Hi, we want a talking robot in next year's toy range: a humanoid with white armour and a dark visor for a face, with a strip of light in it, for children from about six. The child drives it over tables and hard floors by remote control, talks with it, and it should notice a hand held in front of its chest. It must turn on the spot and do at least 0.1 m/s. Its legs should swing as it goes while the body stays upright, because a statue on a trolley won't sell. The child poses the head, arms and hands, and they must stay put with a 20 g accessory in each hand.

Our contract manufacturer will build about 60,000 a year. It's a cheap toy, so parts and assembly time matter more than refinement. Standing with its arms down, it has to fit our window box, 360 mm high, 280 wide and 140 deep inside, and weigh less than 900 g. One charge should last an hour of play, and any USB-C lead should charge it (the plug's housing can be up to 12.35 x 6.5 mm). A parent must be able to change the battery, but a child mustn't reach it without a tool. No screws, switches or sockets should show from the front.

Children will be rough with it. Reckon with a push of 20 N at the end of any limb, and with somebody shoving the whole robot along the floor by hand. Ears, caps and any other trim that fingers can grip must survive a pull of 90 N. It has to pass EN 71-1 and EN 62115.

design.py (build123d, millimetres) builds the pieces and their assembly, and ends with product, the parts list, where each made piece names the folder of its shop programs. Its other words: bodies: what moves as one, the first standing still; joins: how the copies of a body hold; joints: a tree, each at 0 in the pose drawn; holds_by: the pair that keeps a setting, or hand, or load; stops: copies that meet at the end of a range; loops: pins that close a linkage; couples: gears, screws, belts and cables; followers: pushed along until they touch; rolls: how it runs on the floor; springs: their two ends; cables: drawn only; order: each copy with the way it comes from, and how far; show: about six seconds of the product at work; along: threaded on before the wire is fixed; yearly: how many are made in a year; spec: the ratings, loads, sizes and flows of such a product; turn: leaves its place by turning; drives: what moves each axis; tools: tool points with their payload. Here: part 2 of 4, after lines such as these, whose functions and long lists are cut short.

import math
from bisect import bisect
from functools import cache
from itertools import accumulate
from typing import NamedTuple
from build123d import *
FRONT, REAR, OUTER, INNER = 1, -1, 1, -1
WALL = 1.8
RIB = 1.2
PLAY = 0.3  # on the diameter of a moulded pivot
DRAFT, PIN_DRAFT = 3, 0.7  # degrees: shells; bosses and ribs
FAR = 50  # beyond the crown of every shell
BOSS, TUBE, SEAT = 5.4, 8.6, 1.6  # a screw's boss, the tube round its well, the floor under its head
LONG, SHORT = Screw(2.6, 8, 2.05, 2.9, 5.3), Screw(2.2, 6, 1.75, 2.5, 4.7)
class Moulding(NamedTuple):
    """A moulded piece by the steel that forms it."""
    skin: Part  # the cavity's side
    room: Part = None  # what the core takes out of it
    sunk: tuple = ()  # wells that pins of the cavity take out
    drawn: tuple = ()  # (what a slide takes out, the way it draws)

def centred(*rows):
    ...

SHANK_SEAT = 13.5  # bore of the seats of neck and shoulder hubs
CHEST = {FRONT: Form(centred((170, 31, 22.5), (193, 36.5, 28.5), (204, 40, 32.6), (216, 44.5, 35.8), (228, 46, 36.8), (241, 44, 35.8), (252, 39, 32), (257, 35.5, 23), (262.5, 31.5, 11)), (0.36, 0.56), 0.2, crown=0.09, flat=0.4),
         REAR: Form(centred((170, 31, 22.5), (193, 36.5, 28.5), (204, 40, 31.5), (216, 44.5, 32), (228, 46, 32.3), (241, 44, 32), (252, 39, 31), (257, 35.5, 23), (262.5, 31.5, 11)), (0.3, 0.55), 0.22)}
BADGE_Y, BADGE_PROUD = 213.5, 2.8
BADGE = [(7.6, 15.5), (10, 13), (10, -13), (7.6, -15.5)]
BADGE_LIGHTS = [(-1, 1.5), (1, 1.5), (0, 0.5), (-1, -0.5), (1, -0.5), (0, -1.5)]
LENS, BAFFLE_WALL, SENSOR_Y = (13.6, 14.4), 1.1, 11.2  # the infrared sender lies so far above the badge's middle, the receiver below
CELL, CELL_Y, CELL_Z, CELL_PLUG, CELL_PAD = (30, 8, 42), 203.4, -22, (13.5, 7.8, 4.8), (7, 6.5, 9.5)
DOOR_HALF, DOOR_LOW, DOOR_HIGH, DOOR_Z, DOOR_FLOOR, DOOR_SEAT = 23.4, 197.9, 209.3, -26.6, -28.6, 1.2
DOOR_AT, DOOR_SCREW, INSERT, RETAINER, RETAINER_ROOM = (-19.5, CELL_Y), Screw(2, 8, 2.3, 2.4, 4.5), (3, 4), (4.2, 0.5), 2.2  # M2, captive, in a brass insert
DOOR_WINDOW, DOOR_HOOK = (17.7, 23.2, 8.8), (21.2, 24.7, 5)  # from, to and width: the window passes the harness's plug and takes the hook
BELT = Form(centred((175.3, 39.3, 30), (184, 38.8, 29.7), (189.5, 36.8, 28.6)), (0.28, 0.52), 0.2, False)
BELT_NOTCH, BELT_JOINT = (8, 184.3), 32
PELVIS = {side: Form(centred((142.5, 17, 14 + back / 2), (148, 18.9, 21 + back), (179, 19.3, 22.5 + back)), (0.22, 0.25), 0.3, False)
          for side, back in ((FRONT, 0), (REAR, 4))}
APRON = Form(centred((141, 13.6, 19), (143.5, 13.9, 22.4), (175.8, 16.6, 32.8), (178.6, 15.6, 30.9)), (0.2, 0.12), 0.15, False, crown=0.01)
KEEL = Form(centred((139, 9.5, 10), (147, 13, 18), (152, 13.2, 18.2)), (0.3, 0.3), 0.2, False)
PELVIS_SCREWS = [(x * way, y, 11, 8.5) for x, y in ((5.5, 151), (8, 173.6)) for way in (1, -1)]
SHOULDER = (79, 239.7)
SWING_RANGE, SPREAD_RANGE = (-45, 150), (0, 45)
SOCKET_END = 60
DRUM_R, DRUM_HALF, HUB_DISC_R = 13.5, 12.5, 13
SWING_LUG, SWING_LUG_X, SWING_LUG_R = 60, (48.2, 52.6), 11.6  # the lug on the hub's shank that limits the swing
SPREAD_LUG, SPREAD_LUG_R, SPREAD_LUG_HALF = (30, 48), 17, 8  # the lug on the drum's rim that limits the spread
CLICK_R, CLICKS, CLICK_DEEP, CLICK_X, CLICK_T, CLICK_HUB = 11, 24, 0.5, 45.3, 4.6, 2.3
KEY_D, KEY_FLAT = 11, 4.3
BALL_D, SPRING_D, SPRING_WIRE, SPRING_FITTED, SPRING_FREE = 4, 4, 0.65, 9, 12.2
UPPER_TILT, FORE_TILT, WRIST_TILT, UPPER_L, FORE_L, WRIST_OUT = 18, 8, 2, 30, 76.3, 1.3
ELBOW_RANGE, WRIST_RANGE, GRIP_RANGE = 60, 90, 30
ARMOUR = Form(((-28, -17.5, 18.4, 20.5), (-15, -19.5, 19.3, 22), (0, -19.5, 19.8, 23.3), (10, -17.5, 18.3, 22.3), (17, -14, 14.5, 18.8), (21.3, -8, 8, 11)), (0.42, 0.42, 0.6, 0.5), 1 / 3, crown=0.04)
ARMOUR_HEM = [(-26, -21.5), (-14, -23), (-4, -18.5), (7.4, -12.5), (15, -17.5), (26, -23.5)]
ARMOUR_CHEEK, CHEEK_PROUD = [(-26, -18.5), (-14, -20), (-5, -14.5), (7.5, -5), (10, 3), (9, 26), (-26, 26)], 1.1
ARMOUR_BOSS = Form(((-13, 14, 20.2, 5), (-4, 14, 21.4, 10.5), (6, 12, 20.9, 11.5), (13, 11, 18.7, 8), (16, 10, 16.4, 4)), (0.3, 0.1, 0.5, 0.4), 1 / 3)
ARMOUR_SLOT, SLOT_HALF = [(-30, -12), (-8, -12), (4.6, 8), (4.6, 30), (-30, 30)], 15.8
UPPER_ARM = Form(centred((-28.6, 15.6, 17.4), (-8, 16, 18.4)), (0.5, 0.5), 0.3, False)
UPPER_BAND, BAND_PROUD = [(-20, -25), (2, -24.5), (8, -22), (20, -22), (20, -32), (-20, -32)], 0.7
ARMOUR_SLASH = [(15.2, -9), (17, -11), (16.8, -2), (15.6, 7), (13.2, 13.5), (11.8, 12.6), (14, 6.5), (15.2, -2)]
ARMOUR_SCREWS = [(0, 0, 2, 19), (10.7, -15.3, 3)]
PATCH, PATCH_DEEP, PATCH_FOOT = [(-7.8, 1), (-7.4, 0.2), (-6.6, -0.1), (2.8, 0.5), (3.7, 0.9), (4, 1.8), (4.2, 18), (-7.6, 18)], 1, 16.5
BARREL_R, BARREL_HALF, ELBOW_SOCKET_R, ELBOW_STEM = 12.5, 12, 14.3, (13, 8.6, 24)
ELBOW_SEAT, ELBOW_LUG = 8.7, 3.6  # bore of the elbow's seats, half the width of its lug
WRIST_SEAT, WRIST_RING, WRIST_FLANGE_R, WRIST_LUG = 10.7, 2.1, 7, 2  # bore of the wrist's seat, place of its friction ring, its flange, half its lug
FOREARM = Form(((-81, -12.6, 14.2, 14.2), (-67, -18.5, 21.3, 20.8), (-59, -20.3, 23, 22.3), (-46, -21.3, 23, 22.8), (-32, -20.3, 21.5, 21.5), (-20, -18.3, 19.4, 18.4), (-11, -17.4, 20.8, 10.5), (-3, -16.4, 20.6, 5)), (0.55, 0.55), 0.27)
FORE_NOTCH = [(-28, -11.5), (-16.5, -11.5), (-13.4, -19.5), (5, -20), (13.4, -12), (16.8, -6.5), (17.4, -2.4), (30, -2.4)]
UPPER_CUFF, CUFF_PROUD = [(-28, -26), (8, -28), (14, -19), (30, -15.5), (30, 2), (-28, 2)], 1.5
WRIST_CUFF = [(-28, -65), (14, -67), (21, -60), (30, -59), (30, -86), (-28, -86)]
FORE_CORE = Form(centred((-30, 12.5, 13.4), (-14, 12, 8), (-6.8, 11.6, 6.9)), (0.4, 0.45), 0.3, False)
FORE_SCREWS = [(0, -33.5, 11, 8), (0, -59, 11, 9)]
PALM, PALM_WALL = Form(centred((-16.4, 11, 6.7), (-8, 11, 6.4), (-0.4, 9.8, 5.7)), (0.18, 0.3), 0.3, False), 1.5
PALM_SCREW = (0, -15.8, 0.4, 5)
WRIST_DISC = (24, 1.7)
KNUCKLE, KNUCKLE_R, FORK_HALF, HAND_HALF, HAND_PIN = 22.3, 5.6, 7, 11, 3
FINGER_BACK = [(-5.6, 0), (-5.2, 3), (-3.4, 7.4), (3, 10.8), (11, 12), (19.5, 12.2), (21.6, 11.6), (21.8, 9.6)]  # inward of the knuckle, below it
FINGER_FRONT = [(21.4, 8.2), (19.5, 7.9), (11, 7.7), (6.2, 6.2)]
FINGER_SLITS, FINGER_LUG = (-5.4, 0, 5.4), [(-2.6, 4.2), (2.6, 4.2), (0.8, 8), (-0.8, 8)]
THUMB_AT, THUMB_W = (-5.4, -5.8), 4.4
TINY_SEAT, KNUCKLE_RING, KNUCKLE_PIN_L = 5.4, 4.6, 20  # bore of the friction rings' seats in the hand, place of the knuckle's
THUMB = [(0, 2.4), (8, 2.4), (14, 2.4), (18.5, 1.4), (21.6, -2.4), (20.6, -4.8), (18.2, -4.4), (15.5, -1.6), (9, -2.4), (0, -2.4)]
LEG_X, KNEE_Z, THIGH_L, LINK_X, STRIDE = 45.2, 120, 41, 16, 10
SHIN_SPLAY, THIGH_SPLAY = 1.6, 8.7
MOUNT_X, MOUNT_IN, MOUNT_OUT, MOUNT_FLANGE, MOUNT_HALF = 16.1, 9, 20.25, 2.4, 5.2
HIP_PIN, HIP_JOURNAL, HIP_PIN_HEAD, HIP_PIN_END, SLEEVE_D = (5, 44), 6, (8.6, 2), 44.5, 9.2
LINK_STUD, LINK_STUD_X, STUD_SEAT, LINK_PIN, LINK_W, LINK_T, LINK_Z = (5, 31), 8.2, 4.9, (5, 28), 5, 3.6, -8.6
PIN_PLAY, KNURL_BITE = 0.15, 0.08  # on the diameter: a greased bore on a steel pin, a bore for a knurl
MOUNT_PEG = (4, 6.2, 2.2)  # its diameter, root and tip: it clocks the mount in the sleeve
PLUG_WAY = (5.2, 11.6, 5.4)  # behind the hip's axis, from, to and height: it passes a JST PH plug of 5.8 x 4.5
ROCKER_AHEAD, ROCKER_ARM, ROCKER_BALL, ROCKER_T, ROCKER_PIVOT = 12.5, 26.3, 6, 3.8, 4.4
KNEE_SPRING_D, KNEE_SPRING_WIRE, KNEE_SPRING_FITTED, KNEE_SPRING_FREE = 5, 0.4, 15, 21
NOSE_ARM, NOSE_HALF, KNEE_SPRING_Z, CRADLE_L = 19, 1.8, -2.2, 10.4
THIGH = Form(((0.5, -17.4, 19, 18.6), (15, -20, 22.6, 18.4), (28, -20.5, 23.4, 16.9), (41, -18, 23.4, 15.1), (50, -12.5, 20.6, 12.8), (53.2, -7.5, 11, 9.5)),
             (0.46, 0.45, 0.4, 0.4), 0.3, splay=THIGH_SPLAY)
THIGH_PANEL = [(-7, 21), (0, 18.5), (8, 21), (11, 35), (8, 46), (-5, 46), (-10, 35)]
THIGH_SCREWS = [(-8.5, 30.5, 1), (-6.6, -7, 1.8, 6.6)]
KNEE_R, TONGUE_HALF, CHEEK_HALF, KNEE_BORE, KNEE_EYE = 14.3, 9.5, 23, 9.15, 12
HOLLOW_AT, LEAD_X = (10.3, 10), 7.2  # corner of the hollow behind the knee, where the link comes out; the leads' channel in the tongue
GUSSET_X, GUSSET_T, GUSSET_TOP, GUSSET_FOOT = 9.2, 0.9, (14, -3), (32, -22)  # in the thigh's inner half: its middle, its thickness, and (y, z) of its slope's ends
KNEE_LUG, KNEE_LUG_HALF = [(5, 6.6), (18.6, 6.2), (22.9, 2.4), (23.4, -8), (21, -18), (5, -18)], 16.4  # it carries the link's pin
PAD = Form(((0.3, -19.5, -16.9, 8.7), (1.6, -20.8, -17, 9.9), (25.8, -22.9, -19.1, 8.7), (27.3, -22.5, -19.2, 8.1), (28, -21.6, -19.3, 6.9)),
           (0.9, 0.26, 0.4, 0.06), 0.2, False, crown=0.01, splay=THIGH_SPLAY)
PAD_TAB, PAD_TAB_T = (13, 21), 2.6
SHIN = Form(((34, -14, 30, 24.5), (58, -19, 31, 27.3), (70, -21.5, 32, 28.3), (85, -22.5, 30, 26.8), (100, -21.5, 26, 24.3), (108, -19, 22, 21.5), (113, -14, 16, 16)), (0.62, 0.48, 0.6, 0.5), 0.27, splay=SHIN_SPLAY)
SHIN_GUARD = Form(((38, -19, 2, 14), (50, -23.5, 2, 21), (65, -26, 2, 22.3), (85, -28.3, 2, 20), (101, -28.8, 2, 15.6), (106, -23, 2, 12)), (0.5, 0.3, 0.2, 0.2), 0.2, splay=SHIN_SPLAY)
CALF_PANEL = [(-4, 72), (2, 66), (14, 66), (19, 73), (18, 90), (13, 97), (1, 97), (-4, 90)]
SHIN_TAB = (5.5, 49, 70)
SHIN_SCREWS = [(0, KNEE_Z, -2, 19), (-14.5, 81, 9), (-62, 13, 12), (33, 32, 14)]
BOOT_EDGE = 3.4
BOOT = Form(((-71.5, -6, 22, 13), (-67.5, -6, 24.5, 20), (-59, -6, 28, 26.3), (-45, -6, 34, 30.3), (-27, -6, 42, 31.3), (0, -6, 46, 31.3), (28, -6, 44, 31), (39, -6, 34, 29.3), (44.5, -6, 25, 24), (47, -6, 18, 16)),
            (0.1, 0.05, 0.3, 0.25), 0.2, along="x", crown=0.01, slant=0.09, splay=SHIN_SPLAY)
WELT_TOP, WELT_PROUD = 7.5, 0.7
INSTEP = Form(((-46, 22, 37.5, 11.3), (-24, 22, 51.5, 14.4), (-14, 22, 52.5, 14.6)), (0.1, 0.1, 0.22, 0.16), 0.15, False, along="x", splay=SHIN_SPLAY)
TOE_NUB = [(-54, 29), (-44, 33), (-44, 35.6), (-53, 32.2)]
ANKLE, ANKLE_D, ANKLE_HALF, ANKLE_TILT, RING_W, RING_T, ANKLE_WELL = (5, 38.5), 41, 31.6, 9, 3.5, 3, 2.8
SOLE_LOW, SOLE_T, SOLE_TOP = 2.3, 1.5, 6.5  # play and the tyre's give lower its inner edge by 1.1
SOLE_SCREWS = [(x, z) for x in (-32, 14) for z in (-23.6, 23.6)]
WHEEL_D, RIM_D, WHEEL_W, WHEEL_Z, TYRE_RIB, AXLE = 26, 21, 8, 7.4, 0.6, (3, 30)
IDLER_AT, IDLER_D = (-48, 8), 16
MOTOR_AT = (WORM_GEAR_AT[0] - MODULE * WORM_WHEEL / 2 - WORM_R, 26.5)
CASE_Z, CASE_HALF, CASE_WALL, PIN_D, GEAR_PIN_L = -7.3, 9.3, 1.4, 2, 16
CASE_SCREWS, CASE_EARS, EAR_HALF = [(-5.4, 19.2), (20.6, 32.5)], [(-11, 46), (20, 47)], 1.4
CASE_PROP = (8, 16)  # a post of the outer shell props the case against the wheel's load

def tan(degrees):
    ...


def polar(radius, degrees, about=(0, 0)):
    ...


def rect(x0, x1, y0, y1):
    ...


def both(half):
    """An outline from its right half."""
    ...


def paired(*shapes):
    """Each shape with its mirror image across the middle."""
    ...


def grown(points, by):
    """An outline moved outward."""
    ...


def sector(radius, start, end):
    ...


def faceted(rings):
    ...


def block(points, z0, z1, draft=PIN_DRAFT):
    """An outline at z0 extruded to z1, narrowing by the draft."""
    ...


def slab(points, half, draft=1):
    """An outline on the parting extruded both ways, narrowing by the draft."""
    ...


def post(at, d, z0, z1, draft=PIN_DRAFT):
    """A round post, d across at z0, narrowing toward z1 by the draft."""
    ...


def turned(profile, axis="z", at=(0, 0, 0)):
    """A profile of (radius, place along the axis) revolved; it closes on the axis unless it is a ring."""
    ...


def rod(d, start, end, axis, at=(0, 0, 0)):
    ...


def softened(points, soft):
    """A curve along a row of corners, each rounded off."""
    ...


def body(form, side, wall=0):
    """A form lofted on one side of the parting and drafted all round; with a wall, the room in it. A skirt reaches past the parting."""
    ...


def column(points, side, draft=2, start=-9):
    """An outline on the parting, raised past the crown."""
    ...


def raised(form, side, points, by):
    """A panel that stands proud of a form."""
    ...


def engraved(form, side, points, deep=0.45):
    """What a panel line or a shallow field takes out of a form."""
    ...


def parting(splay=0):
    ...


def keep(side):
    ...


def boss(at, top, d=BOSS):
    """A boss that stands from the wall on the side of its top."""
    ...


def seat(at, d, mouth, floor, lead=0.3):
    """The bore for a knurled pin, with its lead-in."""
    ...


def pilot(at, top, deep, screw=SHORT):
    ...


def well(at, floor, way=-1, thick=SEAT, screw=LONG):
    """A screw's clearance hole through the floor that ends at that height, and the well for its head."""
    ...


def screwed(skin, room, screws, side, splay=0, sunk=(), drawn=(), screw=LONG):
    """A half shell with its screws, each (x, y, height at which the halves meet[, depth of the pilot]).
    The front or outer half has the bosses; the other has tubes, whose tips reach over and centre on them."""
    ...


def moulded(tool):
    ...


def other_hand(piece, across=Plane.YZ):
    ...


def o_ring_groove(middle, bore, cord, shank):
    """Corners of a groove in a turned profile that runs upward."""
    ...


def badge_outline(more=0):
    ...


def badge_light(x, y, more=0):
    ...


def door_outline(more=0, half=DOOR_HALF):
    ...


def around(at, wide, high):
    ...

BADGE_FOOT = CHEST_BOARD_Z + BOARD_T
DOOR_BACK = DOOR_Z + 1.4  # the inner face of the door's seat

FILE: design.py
@cache
def badge_tool():
    with BuildPart() as skin:
        add(block(badge_outline(), BADGE_FOOT, FAR, 1))
        add(body(CHEST[FRONT], FRONT, -BADGE_PROUD + 0.7), mode=Mode.INTERSECT)
        add(block(badge_outline(-0.9), BADGE_FOOT + 1, FAR, 1) & body(CHEST[FRONT], FRONT, -BADGE_PROUD))
        add(block(around((0, BADGE_Y), 23.4, 21), BADGE_FOOT, BADGE_FOOT + 1.2, 0))  # flange
    with BuildPart() as room:
        add(block(badge_outline(-1.5), BADGE_FOOT - 1, FAR, 1))
        add(body(CHEST[FRONT], FRONT, -BADGE_PROUD + 1.6), mode=Mode.INTERSECT)
        add([block(badge_light(x, y, 0.1), 30, FAR, 0) for x, y in BADGE_LIGHTS])
    return Moulding(skin.part, room.part)


def make_badge():
    return moulded(badge_tool())


@cache
def lens_tool():
    """Six light pipes on a bridge that stands on the chest board."""
    with BuildPart() as skin:
        add(block(around((0, BADGE_Y), *LENS), BADGE_FOOT, FAR, 1))
        add(body(CHEST[FRONT], FRONT, -BADGE_PROUD + 1.7), mode=Mode.INTERSECT)
        add([block(badge_light(x, y), 30, FAR, 0) & body(CHEST[FRONT], FRONT, -BADGE_PROUD) for x, y in BADGE_LIGHTS])
    return Moulding(skin.part, block(around((0, BADGE_Y), LENS[0] - 2.8, 20), BADGE_FOOT - 1, FAR, 1) & body(CHEST[FRONT], FRONT, 0.3))


def make_chest_lens():
    return moulded(lens_tool())


@cache
def baffle_tool():
    """Black walls from the chest board to the badge, round the lens: the infrared sender's light can reach the receiver only by way of a hand."""
    half = LENS[1] / 2 + 0.15 + BAFFLE_WALL
    with BuildPart() as skin:
        add(block(rect(1.7 - BADGE[1][0], BADGE[1][0] - 1.7, BADGE_Y - half, BADGE_Y + half), BADGE_FOOT, FAR, 1))
        add(body(CHEST[FRONT], FRONT, -BADGE_PROUD + 1.68), mode=Mode.INTERSECT)
    return Moulding(skin.part, block(grown(around((0, BADGE_Y), *LENS), 0.15), BADGE_FOOT - 0.5, FAR, 1))


def make_sensor_baffle():
    return moulded(baffle_tool())


@cache
def door_tool():
    """Hooked in at one end and screwed at the other. The cell's plug and the pad that holds the cell lie in its hollow."""
    (root, toe, wide), catch = DOOR_HOOK, DOOR_BACK + 0.1
    hook = lambda x0, x1, z0, z1, draft: block(rect(x0, x1, CELL_Y - wide / 2, CELL_Y + wide / 2), z0, z1, draft)
    with BuildPart() as skin:
        add(block(door_outline(-0.1, DOOR_HALF - 0.25), DOOR_Z, -FAR, 1))  # room at its ends for the scar of the gate
        add(body(CHEST[REAR], REAR), mode=Mode.INTERSECT)
        add([hook(root, DOOR_HALF - 0.35, DOOR_Z, catch, 0), hook(root, toe, catch, catch + 1.5, 0)])
    room = block(around((0, CELL_Y), CELL[0] + 1, CELL[1] + 0.4), DOOR_Z + 1, DOOR_FLOOR, 1)
    return Moulding(skin.part, room, (well(DOOR_AT, DOOR_Z, thick=DOOR_SEAT, screw=DOOR_SCREW), hook(DOOR_HALF - 0.35, toe, catch, DOOR_Z - 1, 0)))


def make_battery_door():
    return moulded(door_tool())


HIP_Z = KNEE_Z + THIGH_L


@cache
def pelvis_tool(side):
    forms = [PELVIS[side], KEEL] + [APRON] * (side == FRONT)
    with BuildPart() as skin:
        add(body(BELT, side))
        half, low = BELT_NOTCH
        add([engraved(BELT, side, both([(half - 1, low), (half + 0.4, 187.2)])), *paired(engraved(BELT, side, rect(BELT_JOINT - 0.5, BELT_JOINT + 0.5, 178, 187.2)))], mode=Mode.SUBTRACT)
        for form in forms:
            add(body(form, side))
        split(bisect_by=Plane.XY, keep=keep(side))
    with BuildPart() as room:
        for form in [BELT, *forms]:
            add(body(form, side, WALL))
        add(body(CHEST[side], side, WALL) & column(rect(-45, 45, 184.5, 195), side, 1))  # mouth for the waist
        deep = PELVIS[side].rows[-1][-1]
        add(body(PELVIS[side]._replace(rows=centred((168, 19.2, deep - 0.4), (184, 19.4, deep + 0.2))), side, WALL - 0.2))  # the belt's floor is open
        add(paired(*(block(rect(MOUNT_X - MOUNT_FLANGE - 1.8, 22, HIP_Z + way * (MOUNT_HALF + 0.55), HIP_Z + way * (MOUNT_HALF + 4.2)), -side * 3, side * FAR, -0.6) for way in (1, -1))), mode=Mode.SUBTRACT)
        slot, window = (4.1, ROCKER_AHEAD + ROCKER_T / 2 + 0.5) if side == FRONT else (LINK_X + 3.6, LINK_X + 5.1)
        add(paired(block(rect(MOUNT_X - MOUNT_FLANGE - 0.25, MOUNT_X + 0.25, HIP_Z - MOUNT_HALF - 3, HIP_Z + MOUNT_HALF + 3), -side * 3.5, side * slot, 0.6),  # slot for the hip mount's flange
                   block(rect(MOUNT_X - MOUNT_FLANGE - 0.2, 22, HIP_Z - MOUNT_HALF - 0.25, HIP_Z + MOUNT_HALF + 0.25), -side * 4, side * window, 0.6)))
        if side == FRONT:
            middle, shoulder = (0, HIP_Z), ROCKER_AHEAD + ROCKER_T / 2 + 0.2
            add(boss(middle, shoulder, ROCKER_PIVOT + 3.6), mode=Mode.SUBTRACT)  # it takes the tip of the rocker's journal
            add([post(middle, ROCKER_PIVOT + 0.25, shoulder - 0.5, 24.5, 0.6), post(middle, ROCKER_PIVOT + 1.6, shoulder - 0.1, shoulder + 0.8, 45)])
    return screwed(skin.part, room.part, PELVIS_SCREWS, side)


def make_pelvis_front():
    return moulded(pelvis_tool(FRONT))


def make_pelvis_rear():
    return moulded(pelvis_tool(REAR))


# ---- Arm
@cache
def hub_tool():
    """About the spread pivot; its shank points to -x."""
    end, click, shank = SOCKET_END - SHOULDER[0], CLICK_X - SHOULDER[0], (SHANK_SEAT - PLAY) / 2
    tip, ring, (inner, outer) = click - CLICK_T - CLICK_HUB, DRUM_HALF - 2.3, (x - SHOULDER[0] for x in SWING_LUG_X)
    with BuildPart() as hub:
        add(turned([(0, tip), (KEY_D / 2 - 0.4, tip + 0.08), (KEY_D / 2, tip + 0.5), (KEY_D / 2, click), (shank, click + 0.05), (shank, end - 4.7), (9.5, end - 4.6), (9.5, end - 2.6), (shank, end - 2.5),
                    (shank, end + 0.15), (8.6, end + 0.2), (8.8, end + 0.65), (HUB_DISC_R, end + 0.75), (HUB_DISC_R, end + 2.1), (0, end + 2.4)], "x"))
        add(slab(rect(tip - 1, click + 0.06, KEY_FLAT, 8), 6, -1), mode=Mode.SUBTRACT)  # flat for the click wheel
        lug = slab(rect(inner, outer, shank - 2, SWING_LUG_R + 1), 7) & rod(2 * SWING_LUG_R, inner - 1, outer + 1, "x")
        add(lug & block(sector(FAR, 90 - SWING_LUG / 2, 90 + SWING_LUG / 2), 0, FAR, 0).moved(Rot(0, -90, 0)))
        add(slab(rect(end + 1.5, -9, -7, 7), 10.5))
        add(slab([polar(r, a) for r, a in zip((DRUM_R - 1, SPREAD_LUG_R, SPREAD_LUG_R, DRUM_R - 1), sorted(SPREAD_LUG * 2))], SPREAD_LUG_HALF, 0.6))
        add(turned([(0, -DRUM_HALF), (DRUM_R - 0.2, -DRUM_HALF), (DRUM_R, 0), (DRUM_R - 0.2, DRUM_HALF), (0, DRUM_HALF)]))
        add(turned([(0, -DRUM_HALF), (6.1, -DRUM_HALF), (6.1, -ring), (4.63, -ring), (4.5, 0), (4.63, ring), (6.1, ring), (6.1, DRUM_HALF), (0, DRUM_HALF)]), mode=Mode.SUBTRACT)
        for side in (1, -1):
            pocket = turned([(8, side), (11.6, side), (11.75, side * (DRUM_HALF + 1)), (7.85, side * (DRUM_HALF + 1))])
            ribs = [block(rect(6, 13, -RIB / 2, RIB / 2), side * (DRUM_HALF + 0.01), 0, -0.6).moved(Rot(0, 0, sum(SPREAD_LUG) / 2 + 72 * k)) for k in range(5)]
            add([pocket.cut(*ribs), block(rect(end + 3.4, end + 5, -5, 5), side * 5.5, side * 12, -1)], mode=Mode.SUBTRACT)
    core = turned([(0, end + 3), (3, end + 3), (3.25, tip - 1), (3.6, tip - 30), (0, tip - 30)], "x")
    return Moulding(hub.part, drawn=((core, "-X"),))


def make_shoulder_hub():
    return moulded(hub_tool())


def make_click_wheel():
    """The notched rim lies below z = 0; the flat in its bore faces along y."""
    with BuildPart() as wheel:
        with BuildSketch():
            Circle(CLICK_R)
            with PolarLocations(CLICK_R - CLICK_DEEP + BALL_D / 2 + 0.05, CLICKS):
                Circle(BALL_D / 2 + 0.05, mode=Mode.SUBTRACT)
        extrude(amount=-CLICK_T)
        with BuildSketch():
            Circle(7.3)
        extrude(amount=CLICK_HUB)
        with BuildSketch(Plane.XY.offset(CLICK_HUB)):
            Circle(KEY_D / 2 + 0.06)
            with Locations((0, KEY_FLAT + 2.06)):
                Rectangle(KEY_D, 4, mode=Mode.SUBTRACT)
        extrude(amount=-CLICK_HUB - CLICK_T, mode=Mode.SUBTRACT)
        add(turned([(7, -CLICK_T), (9, -CLICK_T), (8.9, -1.3), (7.1, -1.3)]), mode=Mode.SUBTRACT)  # cored out
    return wheel.part


def make_detent_spring():
    with BuildPart() as spring:
        with BuildSketch():
            Circle(SPRING_D / 2)
            Circle(SPRING_D / 2 - SPRING_WIRE, mode=Mode.SUBTRACT)
        extrude(amount=SPRING_FITTED + SPRING_SEAT)
    return spring.part


SPRING_SEAT = round(BALL_D / 2 - math.sqrt((BALL_D / 2) ** 2 - (SPRING_D / 2 - SPRING_WIRE) ** 2), 2)  # the ball lies this deep in the spring's end
ELBOW_IN_ARMOUR = Pos(0, -UPPER_L) * Rot(0, 0, FORE_TILT - UPPER_TILT)
WRIST_IN_FOREARM = Pos(WRIST_OUT, -FORE_L) * Rot(0, 0, WRIST_TILT - FORE_TILT)


def under_armour(side, more=0):
    return column(grown([*ARMOUR_HEM, (26, -35), (-26, -35)], more), side, -2)


@cache
def armour_skin(side):
    with BuildPart() as skin:
        add(body(ARMOUR, side))
        add(raised(ARMOUR, side, ARMOUR_CHEEK, CHEEK_PROUD))
        add(body(ARMOUR_BOSS, side))
        add(under_armour(side), mode=Mode.SUBTRACT)
        add(body(UPPER_ARM, side))
        add(raised(UPPER_ARM, side, UPPER_BAND, BAND_PROUD))
        add(turned([(0, -16.5), (4.9, -16.3), (6.1, -14.8), (6.1, 14.8), (4.9, 16.3), (0, 16.5)], "x").moved(ELBOW_IN_ARMOUR))  # pods of the elbow's seats
        split(bisect_by=Plane.XY, keep=keep(side))
        add(block(ARMOUR_SLASH, side * 12.4, side * 25, -0.6) - body(ARMOUR, side, 0.4), mode=Mode.SUBTRACT)
        if side == FRONT:
            add(column(grown(PATCH, 0.1), side, 0) - body(ARMOUR, side, PATCH_DEEP - CHEEK_PROUD - 0.05), mode=Mode.SUBTRACT)
    return skin.part


@cache
def armour_tool(side):
    with BuildPart() as room:
        add(body(ARMOUR, side, WALL - 0.4))
        add(under_armour(side, WALL), mode=Mode.SUBTRACT)
        add(body(UPPER_ARM._replace(rows=(UPPER_ARM.rows[0], (-6.4, -16, 16, 18.5))), side, WALL - 0.2))
        add(block(ARMOUR_SLOT, -side * 3, side * SLOT_HALF, 2))  # the socket swings through here
        add(post((0, 0), 2 * DRUM_R + 1, -side * 2.5, side * (DRUM_HALF + 0.6)))
        add([block(rect(-x, x, -y, y), side * (DRUM_HALF + 0.2), side * FAR, -0.6) for x, y in ((7.4, 0.55), (0.55, 7.4))], mode=Mode.SUBTRACT)  # thrust ribs
        for face, end, thick in zip(SPREAD_LUG, SPREAD_RANGE[::-1], (-2.4 if side == FRONT else -3.2, 2.4)):  # the spread's stops
            add(block(rect(DRUM_R + 0.7, 27, math.copysign(0.08, thick), thick), -side * 3, side * FAR, -0.6).moved(Rot(0, 0, face - UPPER_TILT - end)), mode=Mode.SUBTRACT)
        add([block(rect(way * (BARREL_HALF + 0.3), way * 19, -7, 6.1), -side * 3, side * FAR, -0.6).moved(ELBOW_IN_ARMOUR) for way in (1, -1)], mode=Mode.SUBTRACT)
        if side == REAR:
            add(block(rect(-ELBOW_LUG - 0.6, ELBOW_LUG + 0.6, 2.6, 10), 2.7, -15.7).moved(ELBOW_IN_ARMOUR))  # way of the elbow's lug
        stop = rect(-ELBOW_LUG, ELBOW_LUG, BARREL_R + 0.5, BARREL_R + 3) if side == FRONT else rect(-ELBOW_LUG, ELBOW_LUG, -2, ELBOW_SOCKET_R * math.sin(math.radians(75 - ELBOW_RANGE)) - 0.2)
        add(block(stop, -side * 3, side * FAR, -0.6).moved(ELBOW_IN_ARMOUR), mode=Mode.SUBTRACT)
        half = [(ELBOW_SOCKET_R, BARREL_HALF - 4.5), (ELBOW_SOCKET_R - 3.3, BARREL_HALF + 0.2), (0, BARREL_HALF + 0.4)]
        socket = turned([*((r, -x) for r, x in half[::-1]), *half], "x")
        add((socket & column(rect(-14, 14, -16, 7), side, 1, -16)).moved(ELBOW_IN_ARMOUR))
        add(turned([(0, -15.2), (ELBOW_SEAT / 2, -15.1), (ELBOW_SEAT / 2, 15.1), (0, 15.2)], "x").moved(ELBOW_IN_ARMOUR))
        if side == FRONT:
            add(boss((0, 0), 3.4, 8.8), mode=Mode.SUBTRACT)  # this half's share of the spread pivot
    return screwed(armour_skin(side), room.part, ARMOUR_SCREWS, side)


def make_left_armour_front():
    return moulded(armour_tool(FRONT))


def make_left_armour_rear():
    return moulded(armour_tool(REAR))


def make_right_armour_front():
    return other_hand(make_left_armour_front())


def make_right_armour_rear():
    return other_hand(make_left_armour_rear())


@cache
def patch_tool():
    with BuildPart() as skin:
        add(column([(x, min(y, PATCH[-1][1] - 0.3)) for x, y in PATCH], FRONT, 0.6, 8))  # room at its top for the scar of the gate
        add(body(ARMOUR, FRONT, -CHEEK_PROUD - 0.15), mode=Mode.INTERSECT)
    return Moulding(skin.part, body(ARMOUR, FRONT, PATCH_DEEP - CHEEK_PROUD - 0.1))


def make_left_shoulder_patch():
    return moulded(patch_tool())


def make_right_shoulder_patch():
    return other_hand(make_left_shoulder_patch())


def make_elbow_link():
    """About the elbow's axis, which is z; x points to the rear."""
    wide, thick, long = ELBOW_STEM
    with BuildPart() as link:
        with BuildSketch(Plane.XZ):
            with BuildLine():
                ThreePointArc((9.5, -BARREL_HALF), (BARREL_R, 0), (9.5, BARREL_HALF))
                Polyline((9.5, BARREL_HALF), (0, BARREL_HALF), (0, -BARREL_HALF), (9.5, -BARREL_HALF))
            make_face()
        revolve(axis=Axis.Z)
        add(turned([(0, -5), (10.5, -4.8), (17, 1.5), (17, 14), (0, 14)], "y"), mode=Mode.INTERSECT)
        add(slab([(0, 10), polar(10, 75), polar(BARREL_R + 2.9, 75), (0, BARREL_R + 2.9)], ELBOW_LUG, 0.6))  # the lug that limits the bend
        shoulder = (ELBOW_SEAT - PLAY) / 2
        add(turned([(0, -14.95), (2.95, -14.95), (3.25, -14.65), (3.25, -13.3), (shoulder, -13.3), (shoulder, 13.3), (3.25, 13.3), (3.25, 14.65), (2.95, 14.95), (0, 14.95)]))
        add(slab(rect(-thick / 2, thick / 2, -long, -3), wide / 2))
        add(slab(rect(-thick / 2 + 0.9, thick / 2 - 0.9, -11, -9), wide / 2 + 2.3))  # flange under the forearm's top
        add(slab(rect(-2, 2, -long - 3, -long + 1), 4))
        for side in (1, -1):
            pocket = turned([(4.9, side), (7.7, side), (7.85, side * 13), (4.75, side * 13)])
            add([pocket & block(rect(-12, 12, -1, 12), 0, side * 14, -1), post((0, 0), 3.2, side, side * 16, -0.6)], mode=Mode.SUBTRACT)
            add([block(rect(-2.3, 2.3, *span), side, side * 10, -1) for span in ((-8.6, -5.4), (-long + 1.8, -11.4))], mode=Mode.SUBTRACT)
    return link.part


def over_forearm(side, more=0):
    return column(grown([*FORE_NOTCH, (30, 6), (-28, 6)], more), side, -2)


def under_forearm(side, more=0):
    return column(rect(-32, 32, -14, more - 0.1), side, -3.2).moved(WRIST_IN_FOREARM)


@cache
def forearm_tool(side):
    wide, thick, long = ELBOW_STEM
    with BuildPart() as skin:
        add(body(FOREARM, side))
        add([raised(FOREARM, side, cuff, CUFF_PROUD) for cuff in (UPPER_CUFF, WRIST_CUFF)])
        add([over_forearm(side), under_forearm(side)], mode=Mode.SUBTRACT)
        add(body(FORE_CORE, side))
        split(bisect_by=Plane.XY, keep=keep(side))
    with BuildPart() as room:
        add(body(FOREARM, side, WALL - 0.2))
        add([over_forearm(side, WALL), under_forearm(side, WALL)], mode=Mode.SUBTRACT)
        add(body(FORE_CORE, side, WALL))
        add(block(rect(-26, 26, -long - 1.6, -long - 0.2), -side * 3, side * FAR, -0.6), mode=Mode.SUBTRACT)  # bulkhead that takes the link's tenon
        add([block(rect(-4.1, 4.1, -long - 3, -long + 1), -side * 4, side * 2.05, 0), block(rect(-wide / 2 - 0.1, wide / 2 + 0.1, -10, -5), -side * 4, side * (thick / 2 + 0.05))])
        add([block(points, -side * 3, side * FAR, -0.6).moved(WRIST_IN_FOREARM) for points in (rect(-9, 9, -1, 4.1), rect(-WRIST_LUG - 2.7, -WRIST_LUG - 0.15, 3, 6.4))], mode=Mode.SUBTRACT)  # wrist seat and stop
        add(turned([(0, -1), (WRIST_SEAT / 2, -1), (WRIST_SEAT / 2, 4.3), (WRIST_FLANGE_R + 0.3, 4.35), (WRIST_FLANGE_R + 0.3, 7), (0, 7.1)], "y").moved(WRIST_IN_FOREARM))
    return screwed(skin.part, room.part, FORE_SCREWS, side)


def make_left_forearm_front():
    return moulded(forearm_tool(FRONT))


def make_left_forearm_rear():
    return moulded(forearm_tool(REAR))


def make_right_forearm_front():
    return other_hand(make_left_forearm_front())


def make_right_forearm_rear():
    return other_hand(make_left_forearm_rear())


def finger_stop(side):
    """How far from the palm's parting the fingers' lug reaches at the end of their travel."""
    turn = math.radians(0 if side == OUTER else GRIP_RANGE)
    (x0, y0), (x1, y1) = [(side * x * math.cos(turn) - y * math.sin(turn), side * x * math.sin(turn) + y * math.cos(turn)) for x, y in FINGER_LUG[1:3]]
    edge = KNUCKLE + PALM.rows[0][0] + 0.1
    return max(side * x1, side * (x0 + (x1 - x0) * (edge - y0) / (y1 - y0)))


@cache
def palm_tool(side):
    """About the wrist: x to the rear, z out of the back of the hand."""
    shank, lug, (thumb_x, thumb_y) = WRIST_SEAT - PLAY, FORK_HALF - 0.25, THUMB_AT
    with BuildPart() as skin:
        add(body(PALM, side))
        add(rod(WRIST_DISC[0], -4, 1, "y") & slab(rect(-FAR, FAR, -0.3 - WRIST_DISC[1], -0.3), WRIST_DISC[0] / 2 + 1, PIN_DRAFT))
        add(block(rect(-lug + 0.35, lug - 0.35, -KNUCKLE + 1.8, -14), -side * 2.5, side * (KNUCKLE_R - 0.7), 1))
        add(turned([(0, -lug), (1.4, -lug), (KNUCKLE_R - 0.4, -lug + 0.25), (KNUCKLE_R - 0.4, lug - 0.25), (1.4, lug), (0, lug)], "x", (0, -KNUCKLE, 0)))
        add(turned([(0, -2), (shank / 2, -2), *o_ring_groove(WRIST_RING, 8, 1.5, shank), (shank / 2, 4.5), (WRIST_FLANGE_R, 4.55), (WRIST_FLANGE_R, 6.6), (0, 6.75)], "y"))
        if side == OUTER:
            add(block(rect(-WRIST_LUG, WRIST_LUG, 4.6, 6.55), 3, WRIST_FLANGE_R + 2.6))  # the lug that limits the wrist
            add(post(PALM_SCREW, 4.4, 1, 6.4, 2))  # it covers the end of the screw's pilot
        split(bisect_by=Plane.XY, keep=keep(side))
    with BuildPart() as room:
        add(body(PALM, side, PALM_WALL))
        add(block(rect(-lug + 1.8, KNUCKLE_RING - 2.2, -KNUCKLE - 2.6, -13), -side * 2.7, side * 2.9, 1))
        add([block(rect(thumb_x + way * (THUMB_W / 2 + 0.15), thumb_x + way * (THUMB_W / 2 + wide), thumb_y - 4.2, 0), -side * 3, side * 9, -0.6) for way, wide in ((1, 2.9), (-1, 2.6))], mode=Mode.SUBTRACT)
        add(rod(3.2, -3, 5, "y"))
        add([rod(HAND_PIN + 0.25, -3.85, 0, "x", (thumb_x, thumb_y, 0)), rod(HAND_PIN + 0.25, -lug - 1, lug + 1, "x", (0, -KNUCKLE, 0))])
        add([rod(TINY_SEAT, THUMB_W / 2 - 0.1, 3.85, "x", (thumb_x, thumb_y, 0)), rod(TINY_SEAT, KNUCKLE_RING - 0.85, KNUCKLE_RING + 0.85, "x", (0, -KNUCKLE, 0))])
        add(paired(block(rect(FORK_HALF - 0.1, FORK_HALF + 2.3, -17.5, -13.6), -side * 3, side * finger_stop(side), 0)))
        if side == INNER:
            edge = thumb_y - 6.4 * tan(GRIP_RANGE) - THUMB[0][1] / math.cos(math.radians(GRIP_RANGE))
            add(block(rect(thumb_x - THUMB_W / 2 - 0.15, thumb_x + THUMB_W / 2 + 0.15, edge, thumb_y + THUMB[0][1] + 0.05), -2, -9, 0))
    return screwed(skin.part, room.part, [PALM_SCREW], side, screw=SHORT)


def make_left_hand_back():
    return moulded(palm_tool(OUTER))


def make_left_palm():
    return moulded(palm_tool(INNER))


def make_right_hand_back():
    return other_hand(make_left_hand_back(), Plane.XY)


def make_right_palm():
    return other_hand(make_left_palm(), Plane.XY)

@cache
def fingers_tool():
    """About the knuckle, which is x (to the front); y runs toward the tips, z down."""
    tip = FINGER_BACK[-1]
    with BuildPart() as skin:
        with BuildSketch(Plane.YZ):
            with BuildLine():
                add(softened([Vector(*p) for p in FINGER_BACK], 0.33))
                Polyline(tip, (tip[0] + 0.4, 0), FINGER_BACK[0])
            make_face()
        extrude(amount=HAND_HALF, both=True)
        add(block(rect(-HAND_HALF + 0.3, HAND_HALF - 0.3, -8, 25), 0, 14, 1.5), mode=Mode.INTERSECT)
        add(paired(turned([(0, FORK_HALF), (KNUCKLE_R + 0.1, FORK_HALF + 0.1), (KNUCKLE_R + 0.1, HAND_HALF - 0.5), (KNUCKLE_R - 0.5, HAND_HALF), (0, HAND_HALF + 0.15)], "x")))
        with BuildSketch(Plane.YZ.offset(FORK_HALF + 0.3), Plane.YZ.offset(-FORK_HALF - 2)):
            Polygon(*[(x, -y) for x, y in FINGER_LUG], align=None)
        extrude(amount=1.7)
    with BuildPart() as room:
        with BuildSketch(Plane.YZ):
            Circle(KNUCKLE_R - 0.1)
            Polygon((-2, 4.2), (-KNUCKLE_R - 1, 4.2), (-KNUCKLE_R - 1, -1), (8, -1), (8, 6.6), (2, 5.1), align=None)
        extrude(amount=FORK_HALF + 1, both=True)
        add(block(rect(-FORK_HALF - 0.08, FORK_HALF + 0.08, -9, 12), -0.5, 9, 0.7), mode=Mode.INTERSECT)
        with BuildSketch(Plane.YZ):
            with BuildLine():
                add(softened([Vector(*p) for p in [(tip[0] + 0.2, tip[1] + 0.4), *FINGER_FRONT]], 0.33))
                Polyline(FINGER_FRONT[-1], (KNUCKLE_R + 0.15, -1), (25, -1), (25, tip[1] + 0.4), (tip[0] + 0.2, tip[1] + 0.4))
            make_face()
        extrude(amount=HAND_HALF + 1, both=True)
        add([block(rect(x - 0.6, x + 0.6, 12.5, 24), 6, 14, 0.7) for x in FINGER_SLITS])
    return Moulding(skin.part, room.part, drawn=((rod(HAND_PIN - 0.02, -FAR, HAND_HALF - 1.2, "x"), "-X"),))


def make_left_fingers():
    return moulded(fingers_tool())


def make_right_fingers():
    return other_hand(make_left_fingers())


KNUCKLE_KNURLS = ((0.5, 3.5),)


def pin_profile(d, long):
    return [(0, 0), (d / 2 - 0.3, 0), (d / 2, 0.5), (d / 2, long - 0.5), (d / 2 - 0.3, long), (0, long)]


def make_knuckle_pin():
    """Knurled at the end that goes in last."""
    with BuildPart() as pin:
        with BuildSketch(Plane.XZ):
            Polygon(*pin_profile(HAND_PIN, KNUCKLE_PIN_L), align=None)
        revolve(axis=Axis.Z)
    return pin.part


def make_thumb():
    """About its pivot, which is z; x runs toward its tip."""
    with BuildPart() as thumb:
        with BuildSketch():
            with BuildLine():
                add(softened([Vector(*p) for p in THUMB], 0.33))
                ThreePointArc(THUMB[-1], (-THUMB[0][1], 0), THUMB[0])
            make_face()
        extrude(amount=THUMB_W / 2, both=True)
        Cylinder(HAND_PIN / 2, THUMB_W + 3)
        chamfer(thumb.edges().filter_by(lambda e: abs(e.center().Z) > THUMB_W / 2 + 1.4), 0.2)
    return thumb.part


# ---- Leg
def seam(y):
    """Where the shin's parting lies at a height."""
    return -y * tan(SHIN_SPLAY)


KNEE_X = LEG_X + seam(KNEE_Z)
KNEE_SPRING_X = -NOSE_HALF - KNEE_SPRING_FITTED


def plug_way(y=0):
    return rect(*PLUG_WAY[:2], y - PLUG_WAY[2] / 2, y + PLUG_WAY[2] / 2)


STUD_MOUTH, STUD_FLOOR = MOUNT_OUT - 0.4 - MOUNT_X, LINK_STUD_X + 0.15 - MOUNT_X  # the stud's chamfer lands in the drill's point


def stud_seat():
    r = STUD_SEAT / 2
    return turned([(0, STUD_FLOOR - r * tan(31)), (r, STUD_FLOOR), (r, STUD_MOUTH - 0.3), (r + 0.3, STUD_MOUTH), (0, STUD_MOUTH)], "z", (LINK_X, 0, 0))


def make_hip_mount():
    """About the hip's axis, from the outer face of its flange. It carries the hip pin and the link's stud; between them the motor's harness passes with its plug on."""
    inner, outer, link, (peg, root, tip) = MOUNT_IN - MOUNT_X, MOUNT_OUT - MOUNT_X, (LINK_X, 0), MOUNT_PEG
    with BuildPart() as mount:
        with BuildSketch():
            with Locations(((LINK_X - 0.5) / 2, 0)):
                RectangleRounded(LINK_X + 7.5, 2 * MOUNT_HALF + 5.4, 1)
        extrude(amount=-MOUNT_FLANGE)
        with BuildSketch():
            with Locations(((LINK_X - 0.1) / 2, 0)):
                RectangleRounded(LINK_X + 9.9, 2 * MOUNT_HALF, 1.5)
        extrude(amount=outer - 0.4, taper=1)
        extrude(mount.faces().filter_by(Plane.XY).filter_by(lambda f: abs(f.center().Z) < 0.01 and f.normal_at().Z < 0), amount=MOUNT_FLANGE)
        add([post((0, 0), 9.2, -1, inner), post((0, 0), 9.2, outer - 1, outer, 0), post(link, 8.6, -1, root - MOUNT_X)])
        add(turned([(0, root - MOUNT_X), (peg / 2, root - MOUNT_X), (peg / 2 - 0.04, tip + 0.5 - MOUNT_X), (peg / 2 - 0.5, tip - MOUNT_X), (0, tip - MOUNT_X)], "z", (*link, 0)))
        add([seat((0, 0), HIP_PIN[0], outer, inner - 1, 0.15), slab(plug_way(), 12, -0.6), stud_seat()], mode=Mode.SUBTRACT)
    return mount.part


HIP_KNURL = (1.5 - HIP_PIN_END, MOUNT_OUT - 1.25 - HIP_PIN_END)


def make_hip_pin():
    """From under its head. It is pressed into the hip mount up to its shoulder, which leaves the thigh its end play; its knurl bites into mount and sleeve."""
    with BuildPart() as pin:
        with BuildSketch(Plane.XZ):
            Polygon(*hip_pin_profile(), align=None)
        revolve(axis=Axis.Z)
    return pin.part


def hip_pin_profile():
    (d, long), (head, high), journal, shoulder = HIP_PIN, HIP_PIN_HEAD, HIP_JOURNAL / 2, MOUNT_OUT - HIP_PIN_END
    return [(0, -long), (d / 2 - 0.4, -long), (d / 2, -long + 0.7), (d / 2, shoulder), (journal, shoulder), (journal, 0), (head / 2, 0), (head / 2, high - 0.4), (head / 2 - 0.4, high), (0, high)]


def make_hip_sleeve():
    """Both legs are pressed into it, so that their hip pins are one axle. Its rear eye takes the mounts' pegs, its journal the rocker."""
    bore, r, (peg, root, _), tip = (HIP_PIN[0] - KNURL_BITE) / 2, SLEEVE_D / 2, MOUNT_PEG, -ROCKER_AHEAD - ROCKER_T / 2 - 3.6
    eye, half = peg / 2 + PIN_PLAY / 2, root - 0.2
    with BuildPart() as sleeve:
        with BuildSketch(Plane.XZ):
            Polygon(*both_faces([(bore, 0), (bore, MOUNT_IN - 1.5), (bore + 0.3, MOUNT_IN), (r - 0.1, MOUNT_IN), (r, 0)]), align=None)
        revolve(axis=Axis.Z)
        add(turned(both_faces([(eye, 0), (eye + 0.06, half - 0.3), (eye + 0.36, half), (eye + 1.7, half), (eye + 1.8, 0)]), "z", (LINK_X, 0, 0)))
        add(slab(rect(r - 1, LINK_X - eye - 1, -1.1, 1.1), half - 1, 0.6))
        add(turned([(0, 1 - r), (ROCKER_PIVOT / 2, 1 - r), (ROCKER_PIVOT / 2, tip + 0.8), (ROCKER_PIVOT / 2 - 0.6, tip), (0, tip)], "x"))
    return sleeve.part


def make_hip_rocker():
    """About its pivot, z to the front. Its ball ends lie in the thighs: as one leg goes ahead, it sends the other back."""
    ends, back = [(way * ROCKER_ARM, 0) for way in (1, -1)], SLEEVE_D / 2 + 0.3 - ROCKER_AHEAD
    with BuildPart() as rocker:
        with Locations(*ends):
            Sphere(ROCKER_BALL / 2)
        Box(3 * ROCKER_ARM, 2 * ROCKER_BALL, ROCKER_T, mode=Mode.INTERSECT)
        add(slab(both([(2, 4.6), (ROCKER_ARM - 1, 2), (ROCKER_ARM - 1, -2), (2, -4.6)]), ROCKER_T / 2))
        add(turned([(0, back), (4.2, back), (4.3, -ROCKER_T / 2), (5.35, -ROCKER_T / 2), (5.4, 0), (5.35, ROCKER_T / 2), (0, ROCKER_T / 2)]))
        add([post((0, 0), ROCKER_PIVOT + 0.2, 0, end, -0.6) for end in (ROCKER_T, back - 1)], mode=Mode.SUBTRACT)
    return rocker.part


STUD_KNURLS = ((1, MOUNT_OUT - 1.25 - LINK_STUD_X),)


def make_link_stud():
    """The upper pivot of the leg link, pressed into the hip mount down to the floor of its bore."""
    with BuildPart() as stud:
        with BuildSketch(Plane.XZ):
            Polygon(*pin_profile(*LINK_STUD), align=None)
        revolve(axis=Axis.Z)
    return stud.part


def make_leg_link():
    """From its lower eye. With the thigh it makes a parallelogram that keeps the sole level."""
    with BuildPart() as link:
        with BuildSketch():
            with Locations((0, THIGH_L / 2)):
                Rectangle(LINK_W, THIGH_L)
            with Locations((0, 0), (0, THIGH_L)):
                Circle(LINK_PIN[0] / 2 + 2.2)
                Circle((LINK_PIN[0] + PIN_PLAY) / 2, mode=Mode.SUBTRACT)
        extrude(amount=LINK_T, taper=0.6)
    return link.part


def make_knee_spring():
    """It lies in a cradle of the shin and pushes the thigh's nose back."""
    with BuildPart() as spring:
        with BuildSketch():
            Circle(KNEE_SPRING_D / 2)
            Circle(KNEE_SPRING_D / 2 - KNEE_SPRING_WIRE, mode=Mode.SUBTRACT)
        extrude(amount=KNEE_SPRING_FITTED)
    return spring.part


def knee_hollow(side, more=0):
    """Where the shin's lug and the link's eye lie behind the thigh."""
    return column(grown(rect(HOLLOW_AT[0], 40, -25, HOLLOW_AT[1]), more), side, -2)


def knee_arch(side, more=0):
    """Where the shin's cheek takes the thigh's place."""
    return post((0, 0), 2 * (KNEE_R + 0.7 + more), side * (TONGUE_HALF - more), side * FAR, -2)


def pad_seat():
    """The frame of the knee pad's back on the thigh's parting."""
    (y0, _, x0, _), *_, (y1, _, x1, _) = PAD.rows
    return Rot(-THIGH_SPLAY, 0, 0) * Pos(x0, y0) * Rot(0, 0, math.degrees(math.atan2(x0 - x1, y1 - y0)))


@cache
def thigh_tool(side):
    hip, ball, (y0, _, x0, _), *_, (y1, _, x1, _) = (0, THIGH_L), (-ROCKER_AHEAD, THIGH_L), *PAD.rows
    bore, bearing, tip, tube = (HIP_JOURNAL + PIN_PLAY) / 2, MOUNT_OUT + 3.2 - KNEE_X, HIP_PIN_END - 0.15 - KNEE_X, HIP_JOURNAL + 3.6
    flat = lambda more: column(grown([(-30, y0 - 3), (x0 + 0.35, y0 - 3), (x1 + 0.1, y1 + 0.2), (-30, y1 + 0.2)], more), side, -1, -12)
    with BuildPart() as skin:
        add(body(THIGH, side))
        if side == OUTER:
            add(raised(THIGH, side, THIGH_PANEL, 0.9))
        add([knee_arch(side), flat(0)], mode=Mode.SUBTRACT)
        add(post((0, 0), 2 * KNEE_R + 0.3, -side * 4, side * (TONGUE_HALF + 0.01), 2))
        add(knee_hollow(side), mode=Mode.SUBTRACT)
        if side == INNER:
            nose = [(-NOSE_HALF, 1 - KNEE_R), (-NOSE_HALF, -NOSE_ARM - 2.8), (0.4, -NOSE_ARM - 2.8), (NOSE_HALF, -NOSE_ARM + 1), (NOSE_HALF, 1 - KNEE_R)]
            add(block(grown(nose, 0.04), 4, KNEE_SPRING_Z - 3.4, 0.6))  # the knee spring bears on it
        split(bisect_by=parting(THIGH_SPLAY), keep=keep(side))
    with BuildPart() as room:
        add(body(THIGH, side, WALL))
        add([knee_arch(side, WALL), flat(WALL)], mode=Mode.SUBTRACT)
        add(post((0, 0), 2 * (KNEE_R - WALL) + 0.3, -side * 5, side * (TONGUE_HALF - WALL + 0.01), 2))
        link_way = block(rect(LINK_X - LINK_W / 2 - 0.9, 30, 5, 16), 6, LINK_Z - 0.7, 1)
        add(knee_hollow(side, WALL) - link_way if side == INNER else knee_hollow(side, WALL), mode=Mode.SUBTRACT)
        add(post((0, 0), KNEE_BORE, 0, side * (TONGUE_HALF + 1), 0))
        add(block(rect(KNEE_BORE / 2 + 0.3, KNEE_BORE / 2 + 1.3, -6, 6), -side * 6, side * 12, -0.6), mode=Mode.SUBTRACT)  # it keeps the leads from the knee's post
        add(block(rect(-1, 3, PAD_TAB[0] - 0.1, PAD_TAB[1] + 0.1), -side * 2.5, side * (PAD_TAB_T / 2 + 0.1), 0).moved(pad_seat()))
        if side == INNER:
            add([post(hip, tube, tip, -FAR, -0.6), block(around(ball, 8, ROCKER_BALL + 3.6), ROCKER_ARM + 2.4 - KNEE_X, -FAR, -0.6)], mode=Mode.SUBTRACT)
            add(turned([(0, -FAR), (bore, -FAR), (bore, bearing), (bore + 0.2, tip), (0, tip)], "z", (*hip, 0)))
            add(block(around(ball, ROCKER_T + 1.5, ROCKER_BALL + 0.5), -4, MOUNT_OUT - KNEE_X, 0.6))  # socket of the rocker's ball
            add([block(grown(plug_way(THIGH_L), 0.1), -12, -25, 0), block(rect(LEAD_X - 1, LEAD_X + 0.9, -15, -8), 5, -1.6, 1)])  # the harness comes in here, and leaves by a notch
            gusset = [[Vector(*p, z) for p in grown(rect(GUSSET_X - GUSSET_T / 2, GUSSET_X + GUSSET_T / 2, HOLLOW_AT[1] + 1, y), (GUSSET_TOP[1] - z) * tan(0.6))] for y, z in (GUSSET_FOOT, GUSSET_TOP)]
            add(faceted(gusset), mode=Mode.SUBTRACT)  # it carries the link's reaction from the tongue's rear wall over the arch into the shell
            slack = math.degrees(0.25 / LINK_X)
            with BuildSketch(Plane.XY.offset(-10)):  # its ends stop the stride
                SlotArc(Edge.make_three_point_arc(*(polar(LINK_X, a, hip) for a in (slack - STRIDE, 0, STRIDE - slack))), LINK_STUD[0] + 0.5)
            extrude(amount=-15)
        else:
            add(boss(hip, tip + 0.2, HIP_PIN_HEAD[0] + 3.4) - post(hip, HIP_PIN_HEAD[0] + PIN_PLAY + 0.05, tip, FAR, 0.6), mode=Mode.SUBTRACT)  # the hip pin's head bears in this ring
    shell = skin.part + post(hip, tube, tip, -10, -0.6) if side == INNER else skin.part
    return screwed(shell, room.part, THIGH_SCREWS, side, THIGH_SPLAY)


def make_left_thigh_outer():
    return moulded(thigh_tool(OUTER))


def make_left_thigh_inner():
    return moulded(thigh_tool(INNER))


def make_right_thigh_outer():
    return other_hand(make_left_thigh_outer(), Plane.XY)


def make_right_thigh_inner():
    return other_hand(make_left_thigh_inner(), Plane.XY)


@cache
def make_left_knee_pad():
    """Its T-shaped tab is caught between the thigh's halves."""
    low, high = PAD_TAB
    with BuildPart() as pad:
        add([body(PAD, side).split(parting(THIGH_SPLAY), keep(side)) for side in (OUTER, INNER)])
        add(slab([(-1, low), (2.15, low), (2.15, low - 2.5), (4, low - 2.5), (4, high + 2.5), (2.15, high + 2.5), (2.15, high), (-1, high)], PAD_TAB_T / 2, 0).moved(pad_seat()))
    return pad.part


def make_right_knee_pad():
    return other_hand(make_left_knee_pad(), Plane.XY)


def ankle_seat(side):
    """The tilted seat of an ankle ring, its z outward."""
    return Location((*ANKLE, seam(ANKLE[1]) + side * ANKLE_HALF), (-side * ANKLE_TILT, 0 if side > 0 else 180, 0))


def knee_cheek(side, wall=0):
    r, top = KNEE_R - wall, CHEEK_HALF - wall
    eye = [] if wall else [(KNEE_EYE / 2 + 0.5, top), (KNEE_EYE / 2 + 0.3, top - 0.5), (KNEE_EYE / 2 - 0.3, top - 0.5), (KNEE_EYE / 2 - 0.5, top)]  # a ring groove
    return turned([(x, seam(KNEE_Z) + side * z) for x, z in [(0, -3 - wall), (r + 0.5, -3 - wall), (r - 0.7, top - 4.5), (r - 2.1, top - 1.8), (r - 5.5, top), *eye, (0, top)]], "z", (0, KNEE_Z, 0))


def knee_lug(side, wall=0):
    return block(grown([(x, KNEE_Z + y) for x, y in KNEE_LUG], -wall), seam(KNEE_Z) - side * (2 + wall), seam(KNEE_Z) + side * (KNEE_LUG_HALF - wall), 3.2)


def ankle_boss(side, wall=0):
    r = ANKLE_D / 2 - wall
    return turned([(0, -23 - wall), (r + 4.3, -23 - wall), (r + 3.2, -13 - wall), (r + 0.2, -wall), (0, -wall)]).moved(ankle_seat(side))


def ankle_well(side, more=0):
    return post((0, 0), 5.6 + 2 * more, -ANKLE_WELL - more, 1, -ANKLE_TILT - 3).moved(ankle_seat(side))


@cache
def shin_skin(side):
    with BuildPart() as skin:
        add(body(SHIN, side))
        add(engraved(SHIN, side, CALF_PANEL), mode=Mode.SUBTRACT)
        add(body(SHIN_GUARD, side))
        half, low, high = SHIN_TAB
        add(body(SHIN_GUARD, side, -0.5) & block(rect(-32, -15, low, high), -side * 6, seam(high) + side * half, 2))
        add(knee_cheek(side))
        add(knee_lug(side))
        add(body(BOOT, side))
        add(raised(BOOT, side, rect(-78, 52, -2, WELT_TOP), WELT_PROUD))
        add(body(INSTEP, side))
        add(block(TOE_NUB, -side * 4, seam(TOE_NUB[0][1]) + side * 2.6, 3))
        add(ankle_boss(side))
        add([column(rect(-80, 55, -12, BOOT_EDGE), side, -3.2), ankle_well(side)], mode=Mode.SUBTRACT)
        split(bisect_by=parting(SHIN_SPLAY), keep=keep(side))
    return skin.part


@cache
def shin_tool(side):
    skin, knee, middle, link = shin_skin(side), (0, KNEE_Z), seam(KNEE_Z), (LINK_X, KNEE_Z)
    cradle = lambda half, behind, past=0: rect(KNEE_SPRING_X - behind, KNEE_SPRING_X + CRADLE_L + past, KNEE_Z - NOSE_ARM - half, KNEE_Z - NOSE_ARM + half)
    roller, eye = WHEEL_Z + side * (WHEEL_W / 2 + 0.25), middle + LINK_Z + LINK_T / 2 + side * (LINK_T / 2 + 0.15)
    with BuildPart() as room:
        for form in (SHIN, SHIN_GUARD, BOOT, INSTEP):
            add(body(form, side, WALL))
        add([knee_cheek(side, WALL), ankle_boss(side, WALL)])
        add(knee_lug(side, WALL))
        fork = middle - side * 6, middle + side * (TONGUE_HALF + 0.3)
        add([post(knee, 2 * KNEE_R + 2.6, *fork, 3.2), block(rect(-0.3, 28, KNEE_Z - 6.3, KNEE_Z + 17), *fork, 3.2)])  # the fork for the thigh's tongue
        add(ankle_well(side, SEAT), mode=Mode.SUBTRACT)
        under = (ankle_seat(side) * Pos(0, 0, -ANKLE_WELL - SEAT / 2)).position
        add(post((under.X, under.Y), SHORT.clear + 0.2, under.Z - side * 3, under.Z + side * 2.5, 0))
        add([block(rect(x - 2.7, x + 2.7, SOLE_TOP + 0.08, SOLE_TOP + 8.8), z - side * 2.8, side * FAR, -0.6) for x, z in SOLE_SCREWS if z * side > 0], mode=Mode.SUBTRACT)
        add(post(IDLER_AT, 5.2, max(roller, 4), side * FAR, -PIN_DRAFT), mode=Mode.SUBTRACT)
        add([post(link, LINK_PIN[0] + 2.9, eye, side * FAR, -0.6), block(rect(LINK_X - 2.4, LINK_X + 9, KNEE_Z - 2, KNEE_Z + 8), fork[1] + side * 0.1, side * FAR, -0.6)], mode=Mode.SUBTRACT)
        add(post(link, LINK_PIN[0] + 0.06, middle + side * (LINK_PIN[1] / 2 + 0.2), eye - side, -0.6))
        if side == OUTER:
            add([post(knee, KNEE_BORE - 0.35, middle + 2.9, FAR, -PIN_DRAFT), boss(CASE_PROP, CASE_Z + CASE_HALF + 0.15, 3.6)], mode=Mode.SUBTRACT)
            add(block(cradle(0.5, 0.5), middle - 4, FAR, -0.6), mode=Mode.SUBTRACT)  # it closes the knee spring's cradle
            add(post(IDLER_AT, PIN_D + 0.05, roller - 1, WHEEL_Z + GEAR_PIN_L / 2 + 0.1, 0))
            skin = skin + post(link, LINK_PIN[0] + 2.9, eye, middle + 1.5, -0.6)
        else:
            ears = CASE_Z - EAR_HALF
            add(block(rect(MOTOR_AT[0] - 12.5, MOTOR_AT[0], 36, 50), -3, CASE_Z - CASE_HALF - 0.3))
            add([boss(at, ears) for at in CASE_EARS], mode=Mode.SUBTRACT)
            r, lie = KNEE_SPRING_D / 2 + 0.2, middle + KNEE_SPRING_Z
            bed = rod(2 * r, KNEE_SPRING_X, 0, "x", (0, KNEE_Z - NOSE_ARM, lie)) + block(cradle(r + 0.02, 0, 2), lie - 0.3, middle + 6, -0.6) + block(cradle(r - 0.6, -0.1, 2), lie, -FAR, 0.6)
            add(block(cradle(r + 1.1, 1.4), middle + 4, -FAR, -0.6) - bed, mode=Mode.SUBTRACT)  # the knee spring's cradle
            add([pilot(at, ears, 13, LONG) for at in CASE_EARS] + [post(IDLER_AT, PIN_D + 0.05, roller + 1, WHEEL_Z - GEAR_PIN_L / 2 - 0.1, 0)])
            skin = skin + post(IDLER_AT, 5.1, -1.5, roller, 0.6)
    pins = tuple((turned([(0, SOLE_TOP + 7.4), (LONG.pilot / 2 - 0.08, SOLE_TOP + 7.4), (LONG.pilot / 2, SOLE_TOP), (LONG.pilot / 2 + 0.4, -30), (0, -30)], "y", (x, 0, z)), "-Y") for x, z in SOLE_SCREWS if z * side > 0)
    return screwed(skin, room.part, SHIN_SCREWS, side, SHIN_SPLAY, drawn=pins)


def make_left_shin_outer():
    return moulded(shin_tool(OUTER))


def make_left_shin_inner():
    return moulded(shin_tool(INNER))


def make_right_shin_outer():
    return other_hand(make_left_shin_outer(), Plane.XY)


def make_right_shin_inner():
    return other_hand(make_left_shin_inner(), Plane.XY)


def make_ankle_ring():
    r = ANKLE_D / 2
    with BuildPart() as ring:
        with BuildSketch(Plane.XZ):
            with BuildLine():
                Polyline((r - RING_W + 0.1, RING_T - 0.9), (r - RING_W, 1), (r - RING_W - 1.8, 1), (r - RING_W - 1.8, 0), (r, 0), (r - 0.1, RING_T - 1.4))
                ThreePointArc((r - 0.1, RING_T - 1.4), (r - RING_W / 2, RING_T), (r - RING_W + 0.1, RING_T - 0.9))
            make_face()
        revolve(axis=Axis.Z)
    return ring.part
